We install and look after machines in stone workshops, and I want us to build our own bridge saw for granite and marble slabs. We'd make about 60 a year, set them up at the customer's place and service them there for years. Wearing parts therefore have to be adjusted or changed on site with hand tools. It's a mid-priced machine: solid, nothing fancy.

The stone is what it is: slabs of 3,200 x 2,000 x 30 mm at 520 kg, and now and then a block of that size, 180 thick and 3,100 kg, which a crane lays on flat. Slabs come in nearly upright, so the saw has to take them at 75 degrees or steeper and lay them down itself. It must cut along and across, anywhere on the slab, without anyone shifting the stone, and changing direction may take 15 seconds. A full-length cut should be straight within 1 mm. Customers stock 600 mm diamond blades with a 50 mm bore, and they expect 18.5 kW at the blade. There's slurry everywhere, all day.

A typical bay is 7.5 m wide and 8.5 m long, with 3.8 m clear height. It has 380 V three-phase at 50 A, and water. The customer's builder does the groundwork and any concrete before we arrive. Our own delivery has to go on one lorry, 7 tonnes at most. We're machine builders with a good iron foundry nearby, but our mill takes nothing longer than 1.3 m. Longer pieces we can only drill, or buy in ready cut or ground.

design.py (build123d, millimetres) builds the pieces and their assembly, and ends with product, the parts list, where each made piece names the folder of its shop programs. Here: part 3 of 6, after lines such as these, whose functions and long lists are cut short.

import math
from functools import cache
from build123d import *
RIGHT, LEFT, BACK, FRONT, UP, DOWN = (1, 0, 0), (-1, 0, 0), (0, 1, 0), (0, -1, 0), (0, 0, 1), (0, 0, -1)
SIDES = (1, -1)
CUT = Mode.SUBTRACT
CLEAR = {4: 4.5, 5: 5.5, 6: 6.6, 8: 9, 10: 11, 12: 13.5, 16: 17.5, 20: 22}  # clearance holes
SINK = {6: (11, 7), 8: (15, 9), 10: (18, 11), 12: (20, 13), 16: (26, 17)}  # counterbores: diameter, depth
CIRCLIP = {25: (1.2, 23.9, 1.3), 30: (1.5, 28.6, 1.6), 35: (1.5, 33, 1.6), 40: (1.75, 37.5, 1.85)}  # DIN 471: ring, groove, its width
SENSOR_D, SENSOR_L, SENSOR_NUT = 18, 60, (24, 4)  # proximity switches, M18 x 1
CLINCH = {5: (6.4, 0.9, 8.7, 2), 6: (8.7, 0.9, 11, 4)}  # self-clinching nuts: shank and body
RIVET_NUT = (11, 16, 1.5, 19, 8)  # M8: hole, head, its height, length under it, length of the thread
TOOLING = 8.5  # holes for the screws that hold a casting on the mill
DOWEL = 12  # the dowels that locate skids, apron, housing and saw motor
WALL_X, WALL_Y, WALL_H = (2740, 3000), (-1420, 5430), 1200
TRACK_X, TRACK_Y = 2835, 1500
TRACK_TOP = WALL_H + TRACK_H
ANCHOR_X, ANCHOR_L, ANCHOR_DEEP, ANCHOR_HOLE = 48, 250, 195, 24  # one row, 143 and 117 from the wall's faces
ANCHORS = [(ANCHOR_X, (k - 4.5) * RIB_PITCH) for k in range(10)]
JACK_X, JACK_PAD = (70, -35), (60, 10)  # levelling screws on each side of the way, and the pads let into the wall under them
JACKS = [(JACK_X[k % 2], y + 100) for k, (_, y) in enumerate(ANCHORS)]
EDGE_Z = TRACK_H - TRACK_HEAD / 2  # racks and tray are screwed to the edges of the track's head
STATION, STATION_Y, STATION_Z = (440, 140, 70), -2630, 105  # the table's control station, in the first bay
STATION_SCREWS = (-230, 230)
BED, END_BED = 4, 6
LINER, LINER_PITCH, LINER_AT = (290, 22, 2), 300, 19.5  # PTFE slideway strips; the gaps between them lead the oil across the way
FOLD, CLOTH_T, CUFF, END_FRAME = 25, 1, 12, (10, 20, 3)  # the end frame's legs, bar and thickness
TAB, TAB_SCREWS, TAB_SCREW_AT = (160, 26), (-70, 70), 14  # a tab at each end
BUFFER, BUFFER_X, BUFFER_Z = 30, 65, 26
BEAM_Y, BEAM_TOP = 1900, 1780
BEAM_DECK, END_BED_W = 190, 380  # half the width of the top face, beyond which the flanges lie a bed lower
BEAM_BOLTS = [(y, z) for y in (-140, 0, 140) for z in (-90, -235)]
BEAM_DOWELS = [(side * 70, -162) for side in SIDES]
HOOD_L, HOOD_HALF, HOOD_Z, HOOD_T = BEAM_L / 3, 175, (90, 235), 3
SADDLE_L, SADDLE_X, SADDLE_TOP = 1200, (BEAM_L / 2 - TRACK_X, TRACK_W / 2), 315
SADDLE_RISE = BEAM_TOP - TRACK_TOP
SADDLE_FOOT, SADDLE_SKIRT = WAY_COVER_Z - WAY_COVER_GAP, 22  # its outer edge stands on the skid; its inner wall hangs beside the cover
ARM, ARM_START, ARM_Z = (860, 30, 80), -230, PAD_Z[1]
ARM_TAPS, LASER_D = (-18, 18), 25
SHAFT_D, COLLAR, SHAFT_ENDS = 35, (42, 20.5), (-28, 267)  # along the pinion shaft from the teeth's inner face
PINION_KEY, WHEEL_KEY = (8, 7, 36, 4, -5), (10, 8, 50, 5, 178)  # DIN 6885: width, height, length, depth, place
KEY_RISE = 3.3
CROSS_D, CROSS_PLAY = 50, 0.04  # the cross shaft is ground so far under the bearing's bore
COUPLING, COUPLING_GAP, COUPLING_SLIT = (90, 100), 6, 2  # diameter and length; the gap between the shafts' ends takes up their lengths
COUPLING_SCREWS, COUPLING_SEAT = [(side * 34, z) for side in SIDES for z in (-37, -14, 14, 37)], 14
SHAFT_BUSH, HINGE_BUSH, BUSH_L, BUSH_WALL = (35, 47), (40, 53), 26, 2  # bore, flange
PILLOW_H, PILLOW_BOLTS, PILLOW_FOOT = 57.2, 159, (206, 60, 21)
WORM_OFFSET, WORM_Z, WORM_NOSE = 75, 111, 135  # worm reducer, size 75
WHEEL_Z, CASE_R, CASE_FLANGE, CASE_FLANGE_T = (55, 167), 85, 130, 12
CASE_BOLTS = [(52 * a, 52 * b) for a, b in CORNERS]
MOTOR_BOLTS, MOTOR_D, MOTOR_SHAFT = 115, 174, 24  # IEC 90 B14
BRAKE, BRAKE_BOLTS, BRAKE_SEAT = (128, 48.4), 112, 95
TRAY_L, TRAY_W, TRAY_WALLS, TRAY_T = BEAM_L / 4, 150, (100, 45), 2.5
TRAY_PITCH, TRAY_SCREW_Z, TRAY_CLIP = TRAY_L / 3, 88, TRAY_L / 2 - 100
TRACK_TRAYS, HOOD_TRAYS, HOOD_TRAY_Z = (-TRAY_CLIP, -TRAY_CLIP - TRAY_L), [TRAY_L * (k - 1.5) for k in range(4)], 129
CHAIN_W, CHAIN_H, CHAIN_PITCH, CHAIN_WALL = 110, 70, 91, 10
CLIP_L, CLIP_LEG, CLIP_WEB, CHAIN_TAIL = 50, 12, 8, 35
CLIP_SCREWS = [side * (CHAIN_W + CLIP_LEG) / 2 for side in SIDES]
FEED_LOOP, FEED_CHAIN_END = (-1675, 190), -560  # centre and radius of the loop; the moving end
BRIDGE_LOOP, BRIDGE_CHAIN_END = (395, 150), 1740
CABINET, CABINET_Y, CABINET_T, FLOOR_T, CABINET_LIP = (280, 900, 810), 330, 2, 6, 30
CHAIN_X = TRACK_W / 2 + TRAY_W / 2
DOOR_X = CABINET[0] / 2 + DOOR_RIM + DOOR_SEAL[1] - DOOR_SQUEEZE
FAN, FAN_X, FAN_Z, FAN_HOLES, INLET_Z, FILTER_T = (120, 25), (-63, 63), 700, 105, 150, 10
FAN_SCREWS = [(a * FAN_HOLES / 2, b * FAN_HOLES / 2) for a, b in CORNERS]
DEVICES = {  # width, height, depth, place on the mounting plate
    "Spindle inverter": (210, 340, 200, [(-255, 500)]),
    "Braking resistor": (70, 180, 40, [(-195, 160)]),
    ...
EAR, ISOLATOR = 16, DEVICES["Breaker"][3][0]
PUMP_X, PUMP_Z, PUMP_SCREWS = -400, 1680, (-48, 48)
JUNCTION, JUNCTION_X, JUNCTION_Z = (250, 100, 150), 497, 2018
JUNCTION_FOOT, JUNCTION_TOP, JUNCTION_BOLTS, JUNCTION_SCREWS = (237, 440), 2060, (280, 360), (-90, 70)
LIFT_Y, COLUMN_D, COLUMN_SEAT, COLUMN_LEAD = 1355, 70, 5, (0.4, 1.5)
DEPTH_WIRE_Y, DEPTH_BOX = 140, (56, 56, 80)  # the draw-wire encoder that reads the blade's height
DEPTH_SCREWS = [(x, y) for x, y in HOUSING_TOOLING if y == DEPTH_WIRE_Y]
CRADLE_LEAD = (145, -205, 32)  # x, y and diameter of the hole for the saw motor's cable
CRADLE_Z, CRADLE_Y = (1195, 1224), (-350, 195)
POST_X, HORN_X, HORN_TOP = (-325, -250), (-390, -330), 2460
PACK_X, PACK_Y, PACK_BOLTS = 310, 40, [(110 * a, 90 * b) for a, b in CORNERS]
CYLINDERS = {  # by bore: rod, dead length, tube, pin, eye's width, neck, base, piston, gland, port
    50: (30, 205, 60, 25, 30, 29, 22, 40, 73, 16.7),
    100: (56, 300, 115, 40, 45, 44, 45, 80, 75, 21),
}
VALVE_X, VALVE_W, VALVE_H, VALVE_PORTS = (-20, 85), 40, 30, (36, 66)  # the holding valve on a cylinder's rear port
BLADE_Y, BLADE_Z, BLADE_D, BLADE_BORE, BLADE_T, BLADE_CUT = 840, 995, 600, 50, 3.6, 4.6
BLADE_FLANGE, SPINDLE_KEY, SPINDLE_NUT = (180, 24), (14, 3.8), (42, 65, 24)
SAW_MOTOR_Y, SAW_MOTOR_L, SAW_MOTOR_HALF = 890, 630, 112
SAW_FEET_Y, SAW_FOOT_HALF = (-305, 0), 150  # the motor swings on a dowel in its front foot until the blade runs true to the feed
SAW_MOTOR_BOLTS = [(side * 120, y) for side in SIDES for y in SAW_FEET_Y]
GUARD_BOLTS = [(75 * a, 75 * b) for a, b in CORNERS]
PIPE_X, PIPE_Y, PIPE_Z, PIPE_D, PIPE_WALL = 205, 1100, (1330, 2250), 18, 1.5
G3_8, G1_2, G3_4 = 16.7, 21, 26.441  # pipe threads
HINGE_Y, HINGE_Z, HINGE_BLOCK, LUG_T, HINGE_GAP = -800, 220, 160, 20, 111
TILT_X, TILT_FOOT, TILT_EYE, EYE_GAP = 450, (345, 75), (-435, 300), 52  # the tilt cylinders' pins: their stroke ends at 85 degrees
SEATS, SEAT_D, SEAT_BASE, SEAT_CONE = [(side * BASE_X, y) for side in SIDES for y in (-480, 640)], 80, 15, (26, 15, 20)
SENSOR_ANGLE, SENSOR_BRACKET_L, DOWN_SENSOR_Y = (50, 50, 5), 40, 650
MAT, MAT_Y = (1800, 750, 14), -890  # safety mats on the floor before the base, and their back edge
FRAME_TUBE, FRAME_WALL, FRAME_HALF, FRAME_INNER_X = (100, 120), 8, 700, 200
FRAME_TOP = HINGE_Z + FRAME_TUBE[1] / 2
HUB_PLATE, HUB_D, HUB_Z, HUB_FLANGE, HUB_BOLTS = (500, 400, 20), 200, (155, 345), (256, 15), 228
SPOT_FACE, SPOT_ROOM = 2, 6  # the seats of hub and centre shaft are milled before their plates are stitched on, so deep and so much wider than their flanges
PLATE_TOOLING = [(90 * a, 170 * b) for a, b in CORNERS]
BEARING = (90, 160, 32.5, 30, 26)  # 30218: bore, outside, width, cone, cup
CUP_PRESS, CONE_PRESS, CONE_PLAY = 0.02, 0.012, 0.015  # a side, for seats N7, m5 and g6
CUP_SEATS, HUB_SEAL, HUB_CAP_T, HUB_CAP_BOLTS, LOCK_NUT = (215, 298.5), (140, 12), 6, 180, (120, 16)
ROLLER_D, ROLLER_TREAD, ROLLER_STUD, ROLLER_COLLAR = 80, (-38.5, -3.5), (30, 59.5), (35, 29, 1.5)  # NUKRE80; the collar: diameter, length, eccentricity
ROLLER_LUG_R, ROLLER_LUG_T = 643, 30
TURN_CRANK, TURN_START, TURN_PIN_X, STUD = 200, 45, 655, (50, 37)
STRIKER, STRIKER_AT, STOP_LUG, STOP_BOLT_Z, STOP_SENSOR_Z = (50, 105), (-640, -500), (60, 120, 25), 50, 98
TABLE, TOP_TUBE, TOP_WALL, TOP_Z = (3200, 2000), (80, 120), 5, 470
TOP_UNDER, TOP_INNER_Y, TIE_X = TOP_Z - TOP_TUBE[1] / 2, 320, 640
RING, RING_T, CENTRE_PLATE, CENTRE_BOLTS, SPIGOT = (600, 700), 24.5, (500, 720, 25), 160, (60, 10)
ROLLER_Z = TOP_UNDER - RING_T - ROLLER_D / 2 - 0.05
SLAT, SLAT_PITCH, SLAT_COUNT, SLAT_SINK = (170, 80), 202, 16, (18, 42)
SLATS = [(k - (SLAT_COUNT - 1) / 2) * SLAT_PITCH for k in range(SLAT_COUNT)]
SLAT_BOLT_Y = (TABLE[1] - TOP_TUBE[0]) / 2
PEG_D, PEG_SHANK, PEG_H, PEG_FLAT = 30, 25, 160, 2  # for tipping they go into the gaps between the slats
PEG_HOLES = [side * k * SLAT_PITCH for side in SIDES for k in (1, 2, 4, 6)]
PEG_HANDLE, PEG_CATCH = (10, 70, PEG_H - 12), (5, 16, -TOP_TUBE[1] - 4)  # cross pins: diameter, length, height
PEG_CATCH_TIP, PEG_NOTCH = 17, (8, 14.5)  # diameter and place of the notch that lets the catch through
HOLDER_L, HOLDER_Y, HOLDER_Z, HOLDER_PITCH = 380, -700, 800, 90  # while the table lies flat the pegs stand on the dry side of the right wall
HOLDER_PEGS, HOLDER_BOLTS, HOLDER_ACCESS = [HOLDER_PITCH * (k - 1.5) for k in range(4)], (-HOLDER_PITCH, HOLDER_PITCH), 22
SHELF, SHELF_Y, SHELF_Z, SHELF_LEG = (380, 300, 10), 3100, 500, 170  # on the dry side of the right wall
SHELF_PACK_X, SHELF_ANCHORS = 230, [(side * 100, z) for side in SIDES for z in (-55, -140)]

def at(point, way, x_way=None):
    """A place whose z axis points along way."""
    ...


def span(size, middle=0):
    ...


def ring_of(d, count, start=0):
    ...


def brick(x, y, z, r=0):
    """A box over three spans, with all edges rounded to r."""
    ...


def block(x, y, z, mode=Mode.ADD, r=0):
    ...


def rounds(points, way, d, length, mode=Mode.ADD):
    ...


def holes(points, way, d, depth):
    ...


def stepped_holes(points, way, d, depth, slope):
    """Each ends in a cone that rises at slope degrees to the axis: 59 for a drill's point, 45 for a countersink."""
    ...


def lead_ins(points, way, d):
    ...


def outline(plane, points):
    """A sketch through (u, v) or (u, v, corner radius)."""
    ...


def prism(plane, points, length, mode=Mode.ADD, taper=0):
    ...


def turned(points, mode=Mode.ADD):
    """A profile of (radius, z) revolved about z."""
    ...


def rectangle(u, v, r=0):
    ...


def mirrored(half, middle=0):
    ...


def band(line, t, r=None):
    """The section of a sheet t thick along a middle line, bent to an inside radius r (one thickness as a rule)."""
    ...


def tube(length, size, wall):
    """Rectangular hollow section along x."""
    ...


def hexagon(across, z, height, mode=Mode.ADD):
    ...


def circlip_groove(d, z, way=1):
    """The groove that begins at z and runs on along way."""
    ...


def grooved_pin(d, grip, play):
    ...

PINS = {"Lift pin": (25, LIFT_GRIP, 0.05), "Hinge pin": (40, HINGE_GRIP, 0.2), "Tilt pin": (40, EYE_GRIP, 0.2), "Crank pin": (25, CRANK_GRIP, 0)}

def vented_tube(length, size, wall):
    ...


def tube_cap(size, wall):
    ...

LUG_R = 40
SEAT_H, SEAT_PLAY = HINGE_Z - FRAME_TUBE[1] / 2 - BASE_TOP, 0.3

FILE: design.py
def make_sensor_bracket():
    w, h, t = SENSOR_ANGLE
    with BuildPart() as bracket:
        prism(Plane.YZ.offset(-SENSOR_BRACKET_L / 2), [(0, 0), (w, 0), (w, t), (t, t), (t, h), (0, h)], SENSOR_BRACKET_L)
        holes([(0, 30, 0)], UP, SENSOR_D, t)
    return bracket.part


def make_hinge_pin():
    return grooved_pin(*PINS["Hinge pin"])


def make_tilt_pin():
    return grooved_pin(*PINS["Tilt pin"])


# Middle frame, a weldment

FRAME_INSIDE = FRAME_HALF - FRAME_TUBE[0]


def make_frame_side():
    return vented_tube(2 * FRAME_HALF, FRAME_TUBE, FRAME_WALL)


def make_frame_cross():
    return vented_tube(2 * FRAME_INSIDE, FRAME_TUBE, FRAME_WALL)


def make_frame_cap():
    return tube_cap(FRAME_TUBE, FRAME_WALL)


def make_hinge_block():
    """About the hinge, which lies along x."""
    (w, h), back = FRAME_TUBE, -FRAME_HALF - HINGE_Y
    with BuildPart() as hinge:
        block(span(w), (back - HINGE_BLOCK, back), span(h))
        holes([(-w / 2, 0, 0)], RIGHT, HINGE_BUSH[0] + 2 * BUSH_WALL, w)
        for side in SIDES:
            lead_ins([(side * w / 2, 0, 0)], (-side, 0, 0), HINGE_BUSH[0] + 2 * BUSH_WALL)
        holes([(0, 0, h / 2)], DOWN, 5.5, h / 2)
        holes([(0, 0, h / 2)], DOWN, 10, 10)  # grease nipple, M10 x 1
    return hinge.part


def make_rod_lug():
    front, (low, high) = -FRAME_INSIDE - TILT_EYE[0], span(FRAME_TUBE[1] - 4 * FRAME_WALL, HINGE_Z - TILT_EYE[1])
    with BuildPart() as lug:
        with BuildSketch(Plane.XY.offset(-LUG_T / 2)):
            Circle(LUG_R)
            Polygon((front, low), (-26, -22), (-14, 34), (front, high), align=None)  # the rod swings close under it
            Circle(PINS["Tilt pin"][0] / 2, mode=CUT)
        extrude(amount=LUG_T)
    return lug.part


def make_hub_plate():
    w, length, t = HUB_PLATE
    with BuildPart() as plate:
        prism(Plane.XY, rectangle(span(w - 50), span(length), 10), t)
        holes([(0, 0, 0)], UP, HUB_D + 0.5, t)
        holes([(0, 0, t)], DOWN, HUB_FLANGE[0] + SPOT_ROOM, SPOT_FACE)
        holes([(x, y, 0) for x, y in PLATE_TOOLING], UP, TOOLING, t)
        holes([(x, y, 0) for x, y in ring_of(HUB_BOLTS, 6)], UP, 12, t)
    return plate.part


def make_seat_cup():
    """The four cups are tacked on while the frame rests on the cones."""
    (foot, tip, h), t = SEAT_CONE, SEAT_H - SEAT_BASE
    with BuildPart() as cup:
        turned([(foot + SEAT_PLAY, 0), (SEAT_D / 2, 0), (SEAT_D / 2, t), (tip + SEAT_PLAY, t), (tip + SEAT_PLAY, h)])
    return cup.part


def make_roller_lug():
    """Its eye takes the roller's eccentric collar, by which the roller is set against the ring."""
    foot = FRAME_TOP - ROLLER_Z
    with BuildPart() as lug:
        prism(Plane.XY, mirrored([(65, foot), (36, 33, 35)]), ROLLER_LUG_T)
        holes([(0, 0, 0)], UP, ROLLER_COLLAR[0], ROLLER_LUG_T)
    return lug.part


def make_stop_lug():
    w, h, t = STOP_LUG
    with BuildPart() as lug:
        prism(Plane.XY, mirrored([(w / 2, 0), (w / 2, h, 15)]), t)
        holes([(0, STOP_BOLT_Z, 0)], UP, 20, t)
        holes([(0, STOP_SENSOR_Z, 0)], UP, SENSOR_D, t)
    return lug.part


STUD_CLIP = STUD[1] + CYLINDERS[50][4] + 1


def stud_profile():
    (d, h), r, top = STUD, CYLINDERS[50][3] / 2, STUD_CLIP + 5
    return [(0, 0), (d / 2, 0), (d / 2, h), (r, h), (r, top - 1), (r - 1, top), (0, top)]


def make_cylinder_stud():
    with BuildPart() as stud:
        turned(stud_profile())
        circlip_groove(CYLINDERS[50][3], STUD_CLIP)
    return stud.part


HUB_SEAT = FRAME_TOP + HUB_PLATE[2] - SPOT_FACE
HUB_WAIST = 146


def make_hub():
    """The underside of its flange lies on z = 0."""
    (low, high), (lower, upper) = ((z - HUB_SEAT for z in pair) for pair in (HUB_Z, CUP_SEATS))
    r, cup, (rim, t) = HUB_D / 2, BEARING[1] / 2 - CUP_PRESS, HUB_FLANGE
    with BuildPart() as hub:
        turned([(cup + 1, low), (r - 1, low), (r, low + 1), (r, 0), (rim / 2, 0), (rim / 2, t), (r, t), (r, high), (cup + 1, high), (cup, high - 1),
                (cup, upper), (HUB_WAIST / 2, upper), (HUB_WAIST / 2, lower), (cup, lower), (cup, low + 1)])
        holes([(x, y, 0) for x, y in ring_of(HUB_BOLTS, 6)], UP, CLEAR[12], t)
        holes([(x, y, low) for x, y in ring_of(HUB_CAP_BOLTS, 4, 45)], UP, 6, 14)
    return hub.part


def make_hub_cap():
    with BuildPart() as cap:
        rounds([(0, 0, 0)], UP, HUB_D - 1, HUB_CAP_T)
        holes([(x, y, 0) for x, y in ring_of(HUB_CAP_BOLTS, 4, 45)], UP, CLEAR[6], HUB_CAP_T)
    return cap.part


# Top frame, a weldment, and its slats

def mitred_tube(length):
    """Its outer side is -y."""
    w = TOP_TUBE[0]
    tube(length, TOP_TUBE, TOP_WALL)
    prism(Plane.XY.offset(-TOP_TUBE[1]), mirrored([(length / 2 + 5, -w / 2 - 5), (length / 2 - w - 5, w / 2 + 5)]), 2 * TOP_TUBE[1], Mode.INTERSECT)


def peg_holes(places):
    h = TOP_TUBE[1]
    holes([(x, PEG_NOTCH[1], h / 2) for x in places], DOWN, PEG_NOTCH[0], h)
    holes([(x, 0, h / 2) for x in places], DOWN, PEG_SHANK, h)


def make_top_front():
    w, h = TOP_TUBE
    with BuildPart() as member:
        mitred_tube(TABLE[0])
        holes([(x, 0, h / 2) for x in SLATS], DOWN, RIVET_NUT[0], TOP_WALL)
        peg_holes(PEG_HOLES)
        holes([(55 - TABLE[0] / 2, -w / 2, 0)], BACK, 25, TOP_WALL)  # vent and drain
    return member.part


def make_top_end():
    with BuildPart() as member:
        mitred_tube(TABLE[1])
    return member.part


def make_top_inner():
    return vented_tube(TABLE[0] - 2 * TOP_TUBE[0], TOP_TUBE, TOP_WALL)


def make_top_tie():
    return vented_tube(2 * TOP_INNER_Y - TOP_TUBE[0], TOP_TUBE, TOP_WALL)


def make_roller_ring():
    """Its ground track is clamped to a surface plate while the finished frame is packed up on it and stitched on."""
    with BuildPart() as ring:
        turned(rectangle(RING, (0, RING_T)))
    return ring.part


CRANK = ring_of(2 * TURN_CRANK, 1, TURN_START)[0]
CRANK_BORE = PINS["Crank pin"][0] - 0.03  # the pin is pressed into plate and boss


def make_centre_plate():
    w, length, t = CENTRE_PLATE
    with BuildPart() as plate:
        prism(Plane.XY, rectangle(span(w), span(length - 40), 15), t)
        holes([(0, 0, 0)], UP, SPIGOT[0] + 0.4, t)
        holes([(0, 0, 0)], UP, SHAFT_FLANGE[0] + SPOT_ROOM, SPOT_FACE)
        holes([(x, y, 0) for x, y in ring_of(CENTRE_BOLTS, 8)], UP, CLEAR[16], t)
        holes([(x, y, 0) for x, y in PLATE_TOOLING], UP, TOOLING, t)
        holes([(*CRANK, 0)], UP, CRANK_BORE, t)
    return plate.part


def make_crank_boss():
    """It is welded under the loose centre plate and reamed with it, before the plate goes on the frame"""
    with BuildPart() as boss:
        turned(rectangle((CRANK_BORE / 2, STUD[0] / 2), (0, STUD[1])))
    return boss.part


def make_crank_pin():
    return grooved_pin(*PINS["Crank pin"])


def make_striker():
    with BuildPart() as striker:
        block(span(STRIKER[0]), span(STRIKER[0]), (-STRIKER[1], 0))
    return striker.part


PLATE_UNDER = TOP_UNDER - CENTRE_PLATE[2]
SHAFT_FACE, SHAFT_FLANGE = PLATE_UNDER + SPOT_FACE, (200, 25)
NUT_TOP, CONE_SEAT = CUP_SEATS[0] - BEARING[2], (CUP_SEATS[1] - SHAFT_FACE, CUP_SEATS[1] + BEARING[2] - SHAFT_FACE)


def centre_shaft_profile(stock=0):
    """Its flange's face lies on z = 0; the lower end has the thread M90 x 2 for the lock nut. The upper cone is tight, the lower one slides."""
    r, (start, shoulder), end = BEARING[0] / 2, CONE_SEAT, NUT_TOP - LOCK_NUT[1] - 4 - SHAFT_FACE
    (rim, t), (spigot, rise), seal, seat = SHAFT_FLANGE, SPIGOT, HUB_SEAL[0] / 2, r + CONE_PRESS + stock
    return [(0, end), (r - 2, end), (r - CONE_PLAY, end + 2), (r - CONE_PLAY, start - 1), (seat, start), (seat, shoulder), (r + 9, shoulder), (r + 9, shoulder + 2),
            (seal - 1, shoulder + 2), (seal, shoulder + 3), (seal, -t), (rim / 2, -t), (rim / 2, 0), (spigot / 2, 0), (spigot / 2, rise - 1), (spigot / 2 - 1, rise), (0, rise)]


def make_centre_shaft():
    with BuildPart() as shaft:
        turned(centre_shaft_profile())
        holes([(x, y, 0) for x, y in ring_of(CENTRE_BOLTS, 8)], DOWN, 16, SHAFT_FLANGE[1])
    return shaft.part


def make_slat():
    """The bolts are sunk deep, out of the blade's reach."""
    with BuildPart() as slat:
        block(span(SLAT[0]), span(TABLE[1]), (0, SLAT[1]))
        places = [(0, side * SLAT_BOLT_Y, SLAT[1]) for side in SIDES]
        holes(places, DOWN, CLEAR[8], SLAT[1])
        stepped_holes(places, DOWN, *SLAT_SINK, 45)
        stepped_holes([(x, y, 0) for x, y, _ in places], UP, RIVET_NUT[1] + 4, RIVET_NUT[2], 59)  # over the rivet nuts
    return slat.part


def peg_profile():
    r, shank, end = PEG_D / 2, PEG_SHANK / 2 - 0.15, PEG_CATCH[2] - 11
    return [(0, end), (shank - 2, end), (shank, end + 2), (shank, 0), (r, 0), (r, PEG_H - 2), (r - 2, PEG_H), (0, PEG_H)]


def make_slab_peg():
    """It holds the slab's lower edge while the table is tipped, and its catch lies under the tube. A quarter turn brings the flat to the slab
    and the catch to its notch, and it is pulled out before the cut"""
    r = PEG_D / 2
    with BuildPart() as peg:
        turned(peg_profile())
        block((r - PEG_FLAT, r), span(PEG_D), (0, PEG_H), CUT)
        holes([(r, 0, PEG_HANDLE[2])], LEFT, PEG_HANDLE[0], PEG_D)
        holes([(r, 0, PEG_CATCH[2])], LEFT, PEG_CATCH[0], PEG_D)
    return peg.part


def make_peg_holder():
    """An offcut of the table's tube, with its +y side on the wall"""
    half = TOP_TUBE[0] / 2
    with BuildPart() as holder:
        tube(HOLDER_L, TOP_TUBE, TOP_WALL)
        peg_holes(HOLDER_PEGS)
        holes([(x, half, 0) for x in HOLDER_BOLTS], FRONT, CLEAR[12], TOP_WALL)
        holes([(x, -half, 0) for x in HOLDER_BOLTS], BACK, HOLDER_ACCESS, TOP_WALL)
        holes([(x, -half, 0) for x in HOLDER_PEGS], BACK, SENSOR_D, TOP_WALL)
    return holder.part

# Bought parts

def concrete_wall(side):
    """Reinforced, with threaded sleeves cast in for the anchors. The track is grouted once it is level; the grout is drawn as part of the wall"""
    block([side * (x - TRACK_X) for x in WALL_X], [y - TRACK_Y for y in WALL_Y], (0, WALL_H))
    holes([(side * x, side * y, WALL_H) for x, y in ANCHORS], DOWN, 20, ANCHOR_DEEP + 5)
    holes([(side * x, side * y, WALL_H) for x, y in JACKS], DOWN, JACK_PAD[0] + 2, JACK_PAD[1])


WALL_BOLTS = [(SHELF_Y + y, SHELF_Z + z) for y, z in SHELF_ANCHORS] + [(HOLDER_Y + y, HOLDER_Z) for y in HOLDER_BOLTS]
SLEEVES, SLEEVE_DEEP = [(WALL_X[1] - TRACK_X, y - TRACK_Y, z) for y, z in WALL_BOLTS], 45


def make_right_wall():
    with BuildPart() as wall:
        concrete_wall(1)
        holes(SLEEVES, LEFT, 12, SLEEVE_DEEP)
    return wall.part


def make_left_wall():
    with BuildPart() as wall:
        concrete_wall(-1)
    return wall.part


HEADS = {  # by standard and thread: head's diameter or flats, its height, the socket
    "ISO4762": {6: (10, 6, 5), 8: (13, 8, 6), 10: (16, 10, 8), 12: (18, 12, 10), 16: (24, 16, 14), 20: (30, 20, 17)},
    "ISO7380": {4: (7.6, 2.2, 2.5), 5: (9.5, 2.75, 3), 6: (10.5, 3.3, 4), 8: (14, 4.4, 5), 10: (17.5, 5.5, 6)},
    "ISO4017": {8: (13, 5.3, 0), 10: (16, 6.4, 0), 12: (18, 7.5, 0), 16: (24, 10, 0), 20: (30, 12.5, 0)},
}
SCREWS = {
    "Rack screw": ("ISO7380", 10, 55), "Stop screw": ("ISO4762", 12, 60), "Tray screw": ("ISO7380", 6, 12), "Clip screw": ("ISO7380", 6, 20),
    "Station screw": ("ISO4762", 6, 16), "Beam bolt": ("ISO4762", 20, 70), "Wiper screw": ("ISO7380", 6, 16), "Plate bolt": ("ISO4017", 16, 50),
    "Case bolt": ("ISO4017", 10, 30), "Motor bolt": ("ISO4017", 8, 25), "Brake screw": ("ISO4762", 6, 60), "Encoder screw": ("ISO4762", 10, 20),
    "Hanger bolt": ("ISO4762", 12, 55), "Pillow bolt": ("ISO4017", 16, 50), "Bracket screw": ("ISO4762", 10, 25), "Hood screw": ("ISO7380", 6, 12),
    "Bar screw": ("ISO7380", 8, 30), "Dog screw": ("ISO4762", 8, 20), "Arm bolt": ("ISO4762", 16, 50), "Panel bolt": ("ISO4762", 10, 20),
    "Panel screw": ("ISO7380", 5, 12), "Cabinet bolt": ("ISO4762", 10, 25), "Device screw": ("ISO7380", 5, 10), "Fan screw": ("ISO7380", 4, 45),
    "Door screw": ("ISO7380", 5, 10), "Keeper bolt": ("ISO4762", 12, 45), "Apron bolt": ("ISO4762", 16, 45), "Housing bolt": ("ISO4762", 16, 45),
    "Front keeper bolt": ("ISO4762", 12, 120), "Pump screw": ("ISO4762", 6, 16), "Junction bolt": ("ISO4762", 10, 20), "Junction screw": ("ISO4762", 6, 16),
    "Post bolt": ("ISO4762", 16, 90), "Column bolt": ("ISO4762", 20, 60), "Hook bolt": ("ISO4762", 16, 50), "Pack bolt": ("ISO4017", 10, 30),
    "Saw motor bolt": ("ISO4762", 16, 60), "Guard bolt": ("ISO7380", 10, 25), "Guard screw": ("ISO4762", 8, 20), "Flap screw": ("ISO7380", 6, 12),
    "Manifold screw": ("ISO4762", 6, 16), "Cover screw": ("ISO7380", 6, 12), "Hub bolt": ("ISO4762", 12, 35), "Cap screw": ("ISO7380", 6, 16),
    "Shaft bolt": ("ISO4762", 16, 50), "Stop bolt": ("ISO4017", 20, 90), "Shelf bolt": ("ISO4017", 10, 20), "Lift stop": ("ISO4762", 20, 70),
    "Levelling screw": ("ISO4017", 16, 40), "Filter screw": ("ISO7380", 4, 16), "Bellows screw": ("ISO7380", 6, 12), "Coupling screw": ("ISO4762", 8, 30),
    "Keeper jack screw": ("ISO4762", 12, 100), "Jack plate screw": ("ISO4762", 8, 30), "Motor jack screw": ("ISO4017", 10, 55), "Wall bolt": ("ISO4017", 12, 50),
    "Cam screw": ("ISO7380", 6, 10), "Rail screw": ("ISO4762", 8, 30), "Rear strip screw": ("ISO4762", 8, 40), "Way cover screw": ("ISO7380", 6, 12),
    "Skid bolt": ("ISO4762", 12, 50), "Drain plug": ("ISO4017", 10, 16), "Holder bolt": ("ISO4762", 12, 45),
}


@cache
def fastener(standard, d, length):
    size, high, key = HEADS[standard][d]
    with BuildPart() as screw:
        turned([(0, -length), (d / 2 - 0.5, -length), (d / 2, 0.5 - length), (d / 2, 0), (0, 0)])
        if standard == "ISO4017":
            hexagon(size, 0, high)
        else:
            shoulder, crown = (0.9 * high, 0.44 * size) if standard == "ISO4762" else (0.25 * high, 0.33 * size)
            turned([(0, 0), (size / 2, 0), (size / 2, shoulder), (crown, high), (0, high)])
            hexagon(key, 0.45 * high, high, CUT)
    return screw.part


def screw(name):
    return fastener(*SCREWS[name])


@cache
def ring(bore, outside, t, z=0):
    with BuildPart() as part:
        turned(rectangle((bore / 2, outside / 2), (z, z + t)))
    return part.part


@cache
def nut(bore, across, t):
    with BuildPart() as part:
        hexagon(across, 0, t)
        holes([(0, 0, 0)], UP, bore, t)
    return part.part


@cache
def clinch_nut(d):
    shank, deep, body, high = CLINCH[d]
    with BuildPart() as part:
        turned([(d / 2, -deep), (shank / 2, -deep), (shank / 2, 0), (body / 2, 0), (body / 2, high), (d / 2, high)])
    return part.part


@cache
def make_rivet_nut():
    """As it is before its neck is folded behind the tube's wall"""
    hole, head, high, length, thread = RIVET_NUT
    r = hole / 2 - 0.05
    with BuildPart() as part:
        turned([(4, -length), (r - 0.4, -length), (r, 0.4 - length), (r, 0), (head / 2, 0), (head / 2, high), (4.5, high), (4.5, thread - length), (4, thread - length)])
    return part.part


@cache
def make_earth_stud():
    with BuildPart() as stud:
        turned([(0, 0), (2.5, 0), (2.5, 11.4), (1.9, 12), (0, 12)])
    return stud.part


@cache
def dowel(d, length):
    with BuildPart() as pin:
        turned([(0, 0), (d / 2 - 1, 0), (d / 2, 1), (d / 2, length - 1), (d / 2 - 1, length), (0, length)])
    return pin.part


@cache
def circlip(d):
    t, floor, _ = CIRCLIP[d]
    with BuildPart() as clip:
        with BuildSketch():
            with Locations((0, d / 45)):
                Circle(floor / 2 + d / 10)
            with Locations((0, -floor / 2 - 1.5)):
                RectangleRounded(14, 7, 2)
            Circle(floor / 2, mode=CUT)
            Rectangle(4.5, d, align=(Align.CENTER, Align.MAX), mode=CUT)
        extrude(amount=t)
    return clip.part


@cache
def flanged_bush(bore, flange):
    r, t = bore / 2, BUSH_WALL
    with BuildPart() as bush:
        turned([(r, t - BUSH_L), (r + t, t - BUSH_L), (r + t, 0), (flange / 2, 0), (flange / 2, t), (r, t)])
    return bush.part


@cache
def parallel_key(width, height, length, *_):
    with BuildPart() as key:
        with BuildSketch():
            SlotOverall(length, width)
        extrude(amount=height)
        chamfer(key.faces().filter_by(Axis.Z).edges(), 0.3 if width <= 8 else 0.5)
    return key.part


@cache
def slotted_nut(bore, outside, t, slots):
    with BuildPart() as part:
        turned(rectangle((bore / 2, outside / 2), (0, t)))
        with PolarLocations(outside / 2, slots):
            Box(outside / 15 + 1, outside / 12 + 1, 2 * t, mode=CUT)
    return part.part


@cache
def make_anchor():
    with BuildPart() as rod:
        rounds([(0, 0, 0)], DOWN, 20, ANCHOR_L)
    return rod.part


@cache
def make_buffer():
    with BuildPart() as buffer:
        rounds([(0, 0, 0)], UP, BUFFER, BUFFER)
        rounds([(0, 0, 0)], DOWN, 8, 20)
        holes([(0, 0, BUFFER)], DOWN, 8, 8)
    return buffer.part


@cache
def make_way_liner():
    """It slides on z = 0."""
    with BuildPart() as liner:
        block(span(LINER[0]), span(LINER[1]), (0, LINER[2]))
    return liner.part


def bed(length, w, screws):
    """Along x; the casting's face is z = 0."""
    with BuildPart() as putty:
        block(span(length), span(w), (0, BED))
        holes([(x, 0, 0) for x in screws], UP, CLEAR[10], BED)
    return putty.part


def make_end_bed():
    """On a saddle's inner face, in the sizes of the beam."""
    with BuildPart() as putty:
        block(span(END_BED_W), (SADDLE_SKIRT - SADDLE_RISE, SADDLE_TOP - SADDLE_RISE), (-END_BED, 0))
        holes([(y, z, 0) for y, z in BEAM_BOLTS], DOWN, CLEAR[20], END_BED)
        holes([(y, z, 0) for y, z in BEAM_DOWELS], DOWN, CLEAR[16], END_BED)
    return putty.part


def bellows(size, length, seat):
    """Along x. Its flat tab lies on a seat before x = 0, and its upright tab stands at the far end. The stiffeners in its folds aren't drawn"""
    (half, low, top, folds), (leg, bar, t), (w, reach) = size, END_FRAME, TAB

    def arch(x, inset, side, roof):
        y, z = half - inset, top - inset
        return outline(Plane.YZ.offset(x), mirrored([(y, z), (y, low), (y - side, low), (y - side, z - roof)]))

    creases = [(t, 0), *((CUFF + (length - 2 * CUFF) * k / (2 * folds), FOLD * (k % 2)) for k in range(2 * folds + 1)), (length - t, 0)]
    with BuildPart() as cover:
        loft([arch(x, inset, CLOTH_T, CLOTH_T) for x, inset in creases], ruled=True)
        with BuildPart():
            for x in (0, length - t):
                extrude(arch(x, 0, leg, bar), t, RIGHT)
            block((-reach, t), span(w), (seat, seat + t))
            block((length - t, length), span(w), (top, top + reach))
            holes([(-TAB_SCREW_AT, y, seat) for y in TAB_SCREWS], UP, CLEAR[6], t)
            holes([(length, y, top + TAB_SCREW_AT) for y in TAB_SCREWS], LEFT, CLEAR[6], t)
    return cover.part


@cache
def coupling_half(tapped):
    """Along z, with the small bore toward -z; it lies on the +y side of the slit."""
    (d, length), slit = COUPLING, COUPLING_SLIT / 2
    with BuildPart() as half:
        turned([(SHAFT_D / 2 - 0.02, -length / 2), (d / 2, -length / 2), (d / 2, length / 2), ((CROSS_D - CROSS_PLAY) / 2, length / 2), ((CROSS_D - CROSS_PLAY) / 2, 0),
                (SHAFT_D / 2 - 0.02, 0)])
        block(span(d), (-d, slit), span(length), CUT)
        holes([(x, slit, z) for x, z in COUPLING_SCREWS], BACK, 8 if tapped else CLEAR[8], d / 2)
        if not tapped:
            holes([(x, COUPLING_SEAT, z) for x, z in COUPLING_SCREWS], BACK, SINK[8][0], d / 2)
    return half.part


@cache
def make_sensor():
    """It looks along -z from z = 0."""
    with BuildPart() as sensor:
        turned([(0, 0), (SENSOR_D / 2, 0), (SENSOR_D / 2, SENSOR_L), (4, SENSOR_L), (4, SENSOR_L + 6), (0, SENSOR_L + 6)])
    return sensor.part


@cache
def make_grease_nipple():
    with BuildPart() as nipple:
        turned([(0, -5.5), (4.4, -5.5), (5, -4.9), (5, 0), (3, 3), (2.45, 4.4), (2.45, 5.8), (3.25, 6.8), (3.25, 7.9), (1.6, 10.5), (0, 10.5)])
        prism(Plane.XY, ring_of(11 / math.cos(math.pi / 6), 6, 30), 3)
        holes([(0, 0, -5.5)], UP, 2.5, 8.5)
    return nipple.part


@cache
def countersunk_screw(d, length):
    """ISO 10642."""
    r, head, (key, deep) = d / 2, 1.12 * d, {8: (5, 3.5), 12: (8, 4.6)}[d]
    with BuildPart() as bolt:
        turned([(0, -length), (0.8 * r, -length), (r, 0.2 * r - length), (r, r - head), (head, 0), (0, 0)])
        hexagon(key, -deep, deep, CUT)
    return bolt.part


@cache
def make_slot_nut():
    with BuildPart() as part:
        prism(Plane.YZ.offset(-8), mirrored([(4.35, -6.4), (6.75, -4), (6.75, 0), (3.9, 0), (3.9, 1.2)]), 22)
        with Locations((11.65, 0, -5.95)):
            Sphere(1.75)  # sprung ball
        holes([(0, 0, 1.2)], DOWN, 8, 7.6)
    return part.part


@cache
def make_chain_clip():
    with BuildPart() as clip:
        block(span(CLIP_L), span(CHAIN_W + 2 * CLIP_LEG), (0, CHAIN_H + CLIP_WEB))
        block(span(CLIP_L), span(CHAIN_W), (0, CHAIN_H), CUT)
        holes([(0, y, 0) for y in CLIP_SCREWS], UP, 6, CHAIN_H + CLIP_WEB)
    return clip.part


FEED_CHAIN_START = (TRAY_CLIP - TRAY_L / 2, BEAM_Y + HOOD_HALF + TRAY_W / 2, BEAM_TOP + HOOD_TRAY_Z + TRAY_T)
BRIDGE_CHAIN_START = (TRACK_X + CHAIN_X, TRACK_Y + TRACK_TRAYS[0] + TRAY_CLIP, WALL_H + EDGE_Z - TRAY_SCREW_Z + TRAY_T)
CLIP_DROP = CLIP_WEB + CHAIN_H / 2
SADDLE_DECK = TRACK_TOP + SADDLE_TOP


def chain_line(start, loop, end, rise):
    """The corners of a chain's middle line, and its radius. The fixed end is at the origin, the loop lies toward -x, and the upper run is cambered."""
    (centre, r), low = loop, CHAIN_H / 2
    far = centre - start - r
    return [(CHAIN_TAIL, low), (far, low), (far, low + 2 * r), (end - start - 200, rise), (end - start + CHAIN_TAIL, rise)], r - 1


FEED_CHAIN = chain_line(FEED_CHAIN_START[0], FEED_LOOP, FEED_CHAIN_END, HORN_TOP - CLIP_DROP - FEED_CHAIN_START[2])
BRIDGE_CHAIN = chain_line(BRIDGE_CHAIN_START[1], BRIDGE_LOOP, BRIDGE_CHAIN_END, SADDLE_DECK - CLIP_DROP - BRIDGE_CHAIN_START[2])


def chain_path(line, r):
    return FilletPolyline(*[(x, 0, z) for x, z in line], radius=r)


def cable_chain(line, r):
    path = chain_path(line, r)
    links, wide, high = round(path.length / CHAIN_PITCH), CHAIN_W - 2 * CHAIN_WALL, CHAIN_H - 2 * CHAIN_WALL
    places = [at(tuple(path @ (k / links)), BACK, path % (k / links)) for k in range(1, links)]
    with BuildPart() as chain:
        prism(Plane.XZ.offset(-CHAIN_W / 2), band(line, CHAIN_H, r - CHAIN_H / 2), CHAIN_W)
        prism(Plane.XZ.offset(-wide / 2), band(line, high, r - high / 2), wide, CUT)
        with Locations(*places):
            Box(CHAIN_PITCH - 30, CHAIN_H + 20, wide, mode=CUT)  # between the cross bars
        with Locations(*[place * Pos(0, 0, side * CHAIN_W / 2) for place in places for side in SIDES]):
            Cylinder(11, 6, mode=CUT)  # the links' pivots
    return chain.part


def finned(d, z, length, count=24):
    with BuildSketch(Plane.XY.offset(z)) as section:
        Circle(0.44 * d)
        with PolarLocations(0.45 * d, count):
            Rectangle(0.1 * d, 0.018 * d)
    extrude(section.sketch, length)


def grille(d, z, depth):
    with BuildSketch(Plane.XY.offset(z)) as rings:
        for k in (0.36, 0.28, 0.2, 0.12):
            Circle(d * (k + 0.02))
            Circle(d * (k - 0.02), mode=CUT)
        with PolarLocations(0, 2, angular_range=180):
            Rectangle(d, 0.04 * d, mode=CUT)
    extrude(rings.sketch, depth, mode=CUT)


def motor_rotor(length, gap=0):
    """The section of the shaft with its cage."""
    r, front, back = MOTOR_SHAFT / 2 + gap / 2, gap - 55, 0.4 * MOTOR_D + 25 - length - gap
    return [(0, 20 - length), (r, 20 - length), (r, back), (40 + 3 * gap, back), (40 + 3 * gap, front), (r, front), (r, 50), (0, 50)]


def motor_housing(length):
    """IEC 90 B14: the flange's face lies on z = 0, the terminal box faces +y."""
    back = 0.4 * MOTOR_D - length
    with BuildPart() as housing:
        turned([(0, -68), (84, -68), (84, -47), (70, -47), (70, 0), (47.5, 0), (47.5, 3), (0, 3)])
        holes([(x, y, 0) for x, y in ring_of(MOTOR_BOLTS, 4, 45)], DOWN, 8, 16)
        block(span(98), (70, 126), span(98, -108))
        block(span(102), (126, 134), span(102, -108))
        finned(MOTOR_D, back, -68 - back)
        turned(motor_rotor(length, 0.1), CUT)
    return housing.part


def motor_cowl(length):
    r, top = MOTOR_D / 2, 0.4 * MOTOR_D - length
    with BuildPart() as cowl:
        turned([(0, -length), (r, -length, 9), (r, top), (0.43 * MOTOR_D, top), (0.43 * MOTOR_D, top - 3), (r - 3, top - 3), (r - 3, 3 - length, 6), (0, 3 - length)])
        grille(MOTOR_D, -length, 3)
    return cowl.part


def motor_shaft(length):
    with BuildPart() as shaft:
        turned(motor_rotor(length))
        block(span(8), (0, 15), (5, 45))  # its key
        with Locations((0, 0, 35 - length)):
            with PolarLocations(38, 7):
                Box(60, 3, 28)  # its fan
    return shaft.part


def worm_place(hand):
    """The motor's flange on a reducer; z runs along the worm."""
    return at((-WORM_OFFSET, hand * WORM_NOSE, WORM_Z), (0, -hand, 0), (hand, 0, 0))


WORM = [(35, 4, 85), (44, 85, 185), (30, 185, 215)]  # diameter, from, to: its thread and bearings aren't drawn
WHEEL = (50, 104, 30)  # hollow shaft, rim, its width


def gearcase(hand, braked):
    """The output flange lies on z = 0."""
    seat = WORM_NOSE + BRAKE_SEAT
    with BuildPart() as case:
        prism(Plane.XY, rectangle(span(CASE_FLANGE), span(CASE_FLANGE), 8), CASE_FLANGE_T)
        turned([(0, CASE_FLANGE_T), (48, CASE_FLANGE_T), (48, WHEEL_Z[0] + 2), (CASE_R, WHEEL_Z[0] + 2, 8), (CASE_R, WHEEL_Z[1] - 2, 8), (0, WHEEL_Z[1] - 2)])
        with Locations(worm_place(hand)):
            rounds([(0, 0, 0)], UP, 140, 12)
            rounds([(0, 0, 12)], UP, 80, WORM_NOSE + CASE_R - 12)
            if braked:
                rounds([(0, 0, seat)], DOWN, BRAKE[0], 15)
                holes([(x, y, seat) for x, y in ring_of(BRAKE_BOLTS, 3, 90)], DOWN, 6, 15)
                holes([(0, 0, seat)], DOWN, 20, 20)
            holes([(0, 0, 0)], UP, 95.04, 3.5)
            holes([(x, y, 0) for x, y in ring_of(MOTOR_BOLTS, 4, 45)], UP, CLEAR[8], 12)
            for d, start, end in WORM:
                holes([(0, 0, start - 0.5 * (d == 35) - 0.1)], UP, d + 0.1 + 2 * (d == 44), end - start + 0.2 + 0.5 * (d == 35))
        holes([(0, 0, 0)], UP, WHEEL[0] + 0.1, WHEEL_Z[1])
        holes([(0, 0, WORM_Z - WHEEL[2] / 2 - 0.1)], UP, WHEEL[1] + 3, WHEEL[2] + 0.2)
        holes([(x, y, 0) for x, y in CASE_BOLTS], UP, CLEAR[10], CASE_FLANGE_T)
    return case.part


def worm(braked):
    with BuildPart() as shaft:
        for d, start, end in WORM:
            rounds([(0, 0, start)], UP, d, end - start)
        if braked:
            rounds([(0, 0, WORM[-1][2])], UP, 19, 40)
            block(span(6), (0, 12), span(18, WORM_NOSE + BRAKE_SEAT + 11))
        holes([(0, 0, 0)], UP, MOTOR_SHAFT, 54)
        block(span(8), (0, 15.3), (0, 52), CUT)
    return shaft.part


@cache
def make_worm_wheel():
    with BuildPart() as wheel:
        turned(rectangle((SHAFT_D / 2, WHEEL[0] / 2), WHEEL_Z))
        turned(rectangle((WHEEL[0] / 2, WHEEL[1] / 2), span(WHEEL[2], WORM_Z)))
        block((0, SHAFT_D / 2 + KEY_RISE), span(WHEEL_KEY[0]), WHEEL_Z, CUT)
    return wheel.part


def make_brake():
    with BuildPart() as brake:
        turned([(48, 0), (BRAKE[0] / 2, 0), (BRAKE[0] / 2, BRAKE[1], 3), (18, BRAKE[1]), (18, 9.1), (48, 9.1)])
        holes([(x, y, 0) for x, y in ring_of(BRAKE_BOLTS, 3, 90)], UP, 6.4, BRAKE[1])
    return brake.part


def make_brake_disc():
    with BuildPart() as disc:
        turned([(9.5, 0.1), (47, 0.1), (47, 9), (17, 9), (17, 20), (9.5, 20)])
        block(span(6), (0, 12.3), (0, 20), CUT)
    return disc.part


def make_encoder():
    """It rides on the shaft; a leaf of spring steel keeps it from turning, and lets it follow the shaft's float."""
    feet = [(x, y, 0) for x, y in CASE_BOLTS[::2]]
    with BuildPart() as encoder:
        with BuildSketch(Plane.XY.offset(2.5)):
            SlotCenterPoint((0, 0), CASE_BOLTS[0], 24)
            Circle(30)
        extrude(amount=0.5)
        rounds(feet, UP, 20, 3)
        turned([(0, 3), (30, 3), (30, 6), (50, 6), (50, 48, 4), (0, 48)])
        holes([(0, 0, 0)], UP, 45.1, 48)
        holes(feet, UP, CLEAR[10], 3)
    return encoder.part


def make_depth_encoder():
    """Its wire leaves upward, over the origin."""
    w, depth, h = DEPTH_BOX
    with BuildPart() as encoder:
        prism(Plane.XY, rectangle(span(w + 50), span(30), 5), 4)
        block(span(w), span(depth), (0, h - 15), r=4)
        rounds([(0, -depth / 2, 35)], FRONT, 50, 45)
        rounds([(0, 0, h - 15)], UP, 14, 15)
        holes([(x, 0, 0) for x, _ in DEPTH_SCREWS], UP, CLEAR[10], 4)
    return encoder.part


EYE_BOLT = (18, 14, 4)  # its ring: height of the centre, radius, half thickness


def make_wire_eye():
    high, r, t = EYE_BOLT
    with BuildPart() as eye:
        turned([(0, -13), (3, -13), (3, 0), (10, 0), (8, 6), (0, 6)])
        with Locations(at((0, 0, high + 0.5), BACK)):
            Torus(r, t)
    return eye.part


GRUB, HUB_GRUB_Z, INSERT_GRUB_Z, INSERT = 6, 53, 42.6, (62.5, 51.6)


def make_encoder_hub():
    with BuildPart() as hub:
        turned([(SHAFT_D / 2, 3), (22.5, 3), (22.5, 48.5), (28, 48.5), (28, 58), (SHAFT_D / 2, 58)])
        holes([(0, 0, HUB_GRUB_Z)], RIGHT, GRUB, 28)
    return hub.part


def make_pillow_insert():
    with BuildPart() as insert:
        turned(rectangle((CROSS_D / 2, INSERT[0] / 2), (0, INSERT[1])))
        holes([(0, 0, INSERT_GRUB_Z)], RIGHT, GRUB, INSERT[0] / 2)
    return insert.part


def make_pillow_block():
    length, w, t = PILLOW_FOOT
    with BuildPart() as housing:
        prism(Plane.XY, rectangle(span(length), span(w), 12), t)
        rounds([(0, -19, PILLOW_H)], BACK, 2 * PILLOW_H - 2, 38)
        holes([(0, -w / 2, PILLOW_H)], BACK, 62.6, w)
        with BuildSketch():
            with GridLocations(PILLOW_BOLTS, 0, 2, 1):
                SlotOverall(25, 20)
        extrude(amount=t, mode=CUT)
    return housing.part


def hydraulic_eye(bore, x, way):
    _, _, _, pin, width, neck, *_ = CYLINDERS[bore]
    rounds([(x, -width / 2, 0)], BACK, 2 * pin, width)
    block((x, x + way * neck), span(width), span(1.6 * pin - 1))
    holes([(x, -width / 2, 0)], BACK, pin + 0.2, width)


def oil_ports(bore, stroke):
    _, dead, outside, _, _, neck, base, _, gland, _ = CYLINDERS[bore]
    return [(x, 0, outside / 2 + 10) for x in (neck + base + 4, dead + stroke - neck - 12 - gland)]


@cache
def barrel(bore, stroke):
    """The rear pin lies along y, the rod points to +x, the oil ports face +z."""
    rod, dead, outside, _, _, neck, base, _, gland, port = CYLINDERS[bore]
    front = dead + stroke - neck - 12
    with BuildPart() as part:
        rounds([(neck, 0, 0)], RIGHT, outside, front - neck)
        chamfer(part.edges().filter_by(GeomType.CIRCLE), 2)
        rounds(oil_ports(bore, stroke), DOWN, port + 8, outside / 2)
        holes(oil_ports(bore, stroke), DOWN, port, 12)
        holes([(neck + base, 0, 0)], RIGHT, bore, front - gland - neck - base)
        holes([(front, 0, 0)], LEFT, rod + 0.1, gland)
        hydraulic_eye(bore, 0, 1)
    return part.part


@cache
def piston_rod(bore, stroke):
    rod, dead, _, _, _, neck, base, piston, _, _ = CYLINDERS[bore]
    with BuildPart() as part:
        rounds([(neck + base, 0, 0)], RIGHT, bore - 0.1, piston)
        rounds([(neck + base, 0, 0)], RIGHT, rod, dead + stroke - 2 * neck - base + 2)
        hydraulic_eye(bore, dead + stroke, -1)
    return part.part


@cache
def holding_valve(bore, stroke):
    """A double valve, placed as its barrel is. Both hoses end on its block, where each line pilots the other's cartridge; a pipe leads on to the front port."""
    ports, port = oil_ports(bore, stroke), CYLINDERS[bore][-1]
    (rear, _, z), (front, *_) = ports
    middle, (first, second) = z + VALVE_H / 2, (rear + x for x in VALVE_PORTS)
    with BuildPart() as valve:
        block([rear + x for x in VALVE_X], span(VALVE_W), (z, z + VALVE_H))
        rounds(ports[1:], UP, port + 14, VALVE_H)
        rounds([(rear, 0, middle)], RIGHT, 12, front - rear)
        rounds([(x, -VALVE_W / 2 - 4, middle) for x in (first, second)], BACK, 22, VALVE_W + 8)  # the cartridges' caps
        holes(ports, UP, port + 0.3, VALVE_H)
        holes([(x, 0, middle) for x in (first, second)], UP, 12, VALVE_H)
        for start, end in ((rear, first), (second, front)):
            holes([(start, 0, middle)], RIGHT, 8, end - start)
    return valve.part


@cache
def banjo_bolt(port):
    with BuildPart() as bolt:
        hexagon(round(port + 5.6), VALVE_H, 9)
        rounds([(0, 0, VALVE_H)], DOWN, port, VALVE_H + 10)
        holes([(0, 0, -10)], UP, 9, VALVE_H / 2 + 15)
        holes([(-port / 2, 0, VALVE_H / 2)], RIGHT, 6, port)
    return bolt.part


LIFT_PACK, TABLE_PACK = (335, 240, 280), (230, 180, 150)  # tank, motor, height of their axis


def power_pack(tank, motor, high):
    """Motor in front, pump and valves in the middle, tank behind."""
    with BuildPart() as cowl:
        turned([(0, -390), (motor / 2, -390, 18), (motor / 2, -300), (0, -300)])
        grille(motor, -390, 4)
    with BuildPart() as drum:
        turned([(0, 45), (tank / 2, 45, 12), (tank / 2, 330, 35), (0, 330)])
        rounds([(0, -tank / 4, 330)], UP, 50, 25)  # filler
        block(span(190), span(190), span(90))
        block((-165, -95), span(120), span(90))  # solenoid valves
        block((0.4 * motor, 0.4 * motor + 120), span(110), span(120, -140))  # terminal box
        finned(motor, -300, 255)
    with BuildPart() as pack:
        prism(Plane.XY, rectangle(span(250), span(210), 10), 8)
        holes([(x, y, 0) for x, y in PACK_BOLTS], UP, CLEAR[10], 8)
        add([brick(span(12, side * 86), span(90), (8, high - 90)) for side in SIDES])
        add([at((0, 0, high), BACK) * body.part for body in (drum, cowl)])
    return pack.part


SAW_FEET = CRADLE_Z[0] - BLADE_Z


def make_saw_motor():
    """Low flat frame; the origin is on its front face, and its feet point up."""
    half, body = SAW_MOTOR_HALF, SAW_MOTOR_L - 110
    fins = [p for z in range(-90, 91, 30) for p in ((half, z - 4), (half + 22, z - 3), (half + 22, z + 3), (half, z + 4))]
    with BuildPart() as motor:
        prism(Plane.XZ.offset(-body), mirrored([(half, -half, 12), *fins, (half, half, 12)]), body - 50)
        prism(Plane.XZ.offset(-50), rectangle(span(2 * half), span(2 * half), 20), 50)
        prism(Plane.XZ.offset(-SAW_MOTOR_L), rectangle(span(2 * half + 44), span(2 * half), 30), 110)  # fan cowl
        for y in SAW_FEET_Y:
            prism(Plane.XZ.offset(SAW_MOTOR_Y - LIFT_Y - y - 30), mirrored([(half - 15, half - 1), (SAW_FOOT_HALF, SAW_FEET - 35), (SAW_FOOT_HALF, SAW_FEET)]), 60)
        block((half, half + 85), span(140, 310), (-50, 90), r=6)  # terminal box
        holes([(x, LIFT_Y + y - SAW_MOTOR_Y, SAW_FEET) for x, y in SAW_MOTOR_BOLTS], DOWN, 16, 34)
        holes([(0, LIFT_Y + SAW_FEET_Y[0] - SAW_MOTOR_Y, SAW_FEET)], DOWN, DOWEL, 18)
        holes([(x, 0, z) for x, z in GUARD_BOLTS], BACK, 10, 22)
        holes([(0, 0, 0)], BACK, 60.1, body)
        holes([(0, 79.9, 0)], BACK, 131, 380.2)
    return motor.part


STACK = BLADE_T / 2 + BLADE_FLANGE[1]


def make_saw_shaft():
    """z points to the front from the blade's middle."""
    face, seat, (thread, _, long) = BLADE_Y - SAW_MOTOR_Y, BLADE_BORE / 2 - 0.025, SPINDLE_NUT
    tail = face - SAW_MOTOR_L + 115
    with BuildPart() as shaft:
        turned([(0, tail), (30, tail), (30, face - 460), (65, face - 460), (65, face - 80), (30, face - 80), (30, face + 1), (38, face + 1), (38, -STACK), (seat, -STACK),
                (seat, STACK - 2), (thread / 2, STACK - 2), (thread / 2, STACK + long + 3), (0, STACK + long + 3)])
        block((0, BLADE_BORE / 2 + SPINDLE_KEY[1] - 0.3), span(SPINDLE_KEY[0] - 0.06), (-STACK, -BLADE_T - 1))  # its key
    return shaft.part


def make_blade():
    r, segments, tall = BLADE_D / 2, 42, 10
    with BuildPart() as blade:
        turned([(BLADE_BORE / 2, -BLADE_T / 2), (r - tall, -BLADE_T / 2), (r - tall, -BLADE_CUT / 2), (r, -BLADE_CUT / 2), (r, BLADE_CUT / 2), (r - tall, BLADE_CUT / 2),
                (r - tall, BLADE_T / 2), (BLADE_BORE / 2, BLADE_T / 2)])
        with PolarLocations(r, segments):
            Box(50, 5, 2 * BLADE_CUT, mode=CUT)
    return blade.part


def nozzle_joints():
    """The hose leaves along +z and curls toward +y."""
    places = [Pos(0, 0, 16)]
    for _ in range(7):
        places.append(places[-1] * Pos(0, 0, 15) * Rot(-1.5, 0, 0))
    return places


@cache
def make_nozzle():
    *beads, tip = nozzle_joints()
    with BuildPart() as nozzle:
        hexagon(19, 0, 8)
        rounds([(0, 0, -7)], UP, G3_8, 25)
        with Locations(*beads):
            Cone(12, 8, 17, align=(Align.CENTER, Align.CENTER, Align.MIN))
        with Locations(tip):
            Cone(9, 5, 25, align=(Align.CENTER, Align.CENTER, Align.MIN))
            holes([(0, 0, -2)], UP, 7, 28)
        with Locations(*beads):
            Cone(5.5, 4.5, 17, align=(Align.CENTER, Align.CENTER, Align.MIN), mode=CUT)
        holes([(0, 0, -7)], UP, 9, 25)
    return nozzle.part


def make_hose_barb():
    with BuildPart() as barb:
        hexagon(32, 0, 9)
        barbs = [p for z in (15.8 + 5.44 * k for k in range(5)) for p in ((10.25, z), (9.4, z + 5.44))]
        turned([(0, -15), (G3_4 / 2 - 1.1, -15), (G3_4 / 2, -13.9), (G3_4 / 2, -1.8), (12, -1.8), (12, 0), (9.5, 9), (9.5, 15.8), *barbs, (0, barbs[-1][1])])
        holes([(0, 0, -15)], UP, 16, 58)
    return barb.part


def make_water_valve():
    """Its press-fitting end takes the pipe from below."""
    with BuildPart() as valve:
        hexagon(32, -20, 20)
        rounds([(0, 0, 0)], UP, 42, 55)
        rounds([(0, 0, 55)], UP, 20, 30)
        block(span(34), (-70, -15), (8, 48), r=4)  # coil
        holes([(0, 0, -20)], UP, PIPE_D, 20)
        holes([(0, 0, 0)], UP, 15, 85)
    return valve.part


@cache
def make_star_knob():
    with BuildPart() as knob:
        turned([(0, -20), (4, -20), (4, 0), (7, 0), (7, 13), (20, 15), (20, 26, 3), (0, 26)])
        holes([(x, y, 12) for x, y in ring_of(48, 7)], UP, 13, 15)
    return knob.part


def make_cable_sleeve():
    r, length = CRADLE_LEAD[2] / 2, CRADLE_Z[1] - CRADLE_Z[0]
    with BuildPart() as sleeve:
        turned([(r - 2, -length), (r, -length), (r, 0), (r + 4, 0), (r + 4, 3), (r - 2, 3)])
    return sleeve.part


def make_oil_pump():
    """Hand pump for the ways; its back lies on z = 0."""
    with BuildPart() as pump:
        block(span(76), (-70, 110), (0, 70), r=8)
        block(span(114), span(30, 25), (0, 5))
        rounds([(0, 110, 35)], BACK, 40, 35)
        rounds([(0, -70, 35)], FRONT, 44, 34)
        block(span(16), (-50, 125), (70, 86), r=5)  # its lever
        holes([(x, 25, 0) for x in PUMP_SCREWS], UP, CLEAR[6], 5)
    return pump.part


def make_junction_box():
    w, depth, h = JUNCTION
    with BuildPart() as box:
        block(span(w), (-depth, 0), span(h), r=8)
        block(span(w + 4), (-depth + 12, -depth + 20), span(h + 4), r=3)
        holes([(x, 0, 0) for x in JUNCTION_SCREWS], FRONT, 6, 12)
    return box.part


def make_table_station():
    """Selector and push buttons for tilt and turn, and a mushroom stop."""
    w, h, depth = STATION
    with BuildPart() as station:
        block(span(w), span(h), (0, depth), r=6)
        block(span(w + 40), span(30), (0, 3))
        rounds([(x, y, depth) for x in (30, 90, 150) for y in (-35, 35)], UP, 29, 12)
        rounds([(-80, 0, depth)], UP, 29, 20)
        rounds([(-80, 0, depth + 20)], UP, 40, 15)
        holes([(x, 0, 0) for x in STATION_SCREWS], UP, CLEAR[6], 3)
    return station.part


def make_floor_mat():
    """The origin is the middle of its back edge, on the floor."""
    w, depth, t = MAT
    with BuildPart() as mat:
        block(span(w), (-depth, 0), (0, t))
    return mat.part


def make_laser():
    with BuildPart() as laser:
        turned([(0, -ARM[1] - 5), (LASER_D / 2 - 0.05, -ARM[1] - 5), (LASER_D / 2 - 0.05, 0), (22, 0), (22, 120, 3), (0, 120)])
        holes([(0, 0, -ARM[1] - 5)], UP, 12, 4)
    return laser.part


def set_screw(length):
    with BuildPart() as grub:
        rounds([(0, 0, 0)], DOWN, GRUB, length)
        hexagon(3, -3, 3, CUT)
    return grub.part


@cache
def cabinet_device(name):
    w, h, depth, _ = DEVICES[name]
    with BuildPart() as device:
        block(span(w), span(h), (0, depth))
        block(span(min(w, 60) - 10), span(h + 2 * EAR), (0, 3))
        block(span(0.5 * w), (0, 0.35 * h), (depth - 2, depth), CUT)  # display or label
        block(span(w - 12), (-h / 2, 12 - h / 2), (depth - 20, depth), CUT)  # terminals
        holes([(0, side * (h + EAR) / 2, 0) for side in SIDES], UP, CLEAR[5], 3)
    return device.part


def make_cabinet_fan():
    size, t = FAN
    with BuildPart() as fan:
        prism(Plane.XY, rectangle(span(size), span(size), 6), t)
        turned(rectangle((22, size / 2 - 3), (0, t)), CUT)
        with Locations((0, 0, t / 2)):
            with PolarLocations(39, 7):
                Box(38, 18, 2, rotation=(35, 0, 0))
        holes([(x, y, 0) for x, y in FAN_SCREWS], UP, CLEAR[4], t)
    return fan.part


@cache
def filter_cassette():
    """Its louvres slope down and outward; its mat isn't drawn"""
    size = FAN[0]
    with BuildPart() as cassette:
        prism(Plane.XY, rectangle(span(size), span(size), 6), FILTER_T)
        with Locations((0, -3, FILTER_T / 2)):
            with GridLocations(0, 12, 1, 8):
                Box(90, 8, 2.5 * FILTER_T, rotation=(30, 0, 0), mode=CUT)
        holes([(x, y, 0) for x, y in FAN_SCREWS], UP, CLEAR[4], FILTER_T)
    return cassette.part


LOCK_GRIP = DOOR_X + 2 * CABINET_T - CABINET[0] / 2  # from the door's face to the back of the cabinet's lip
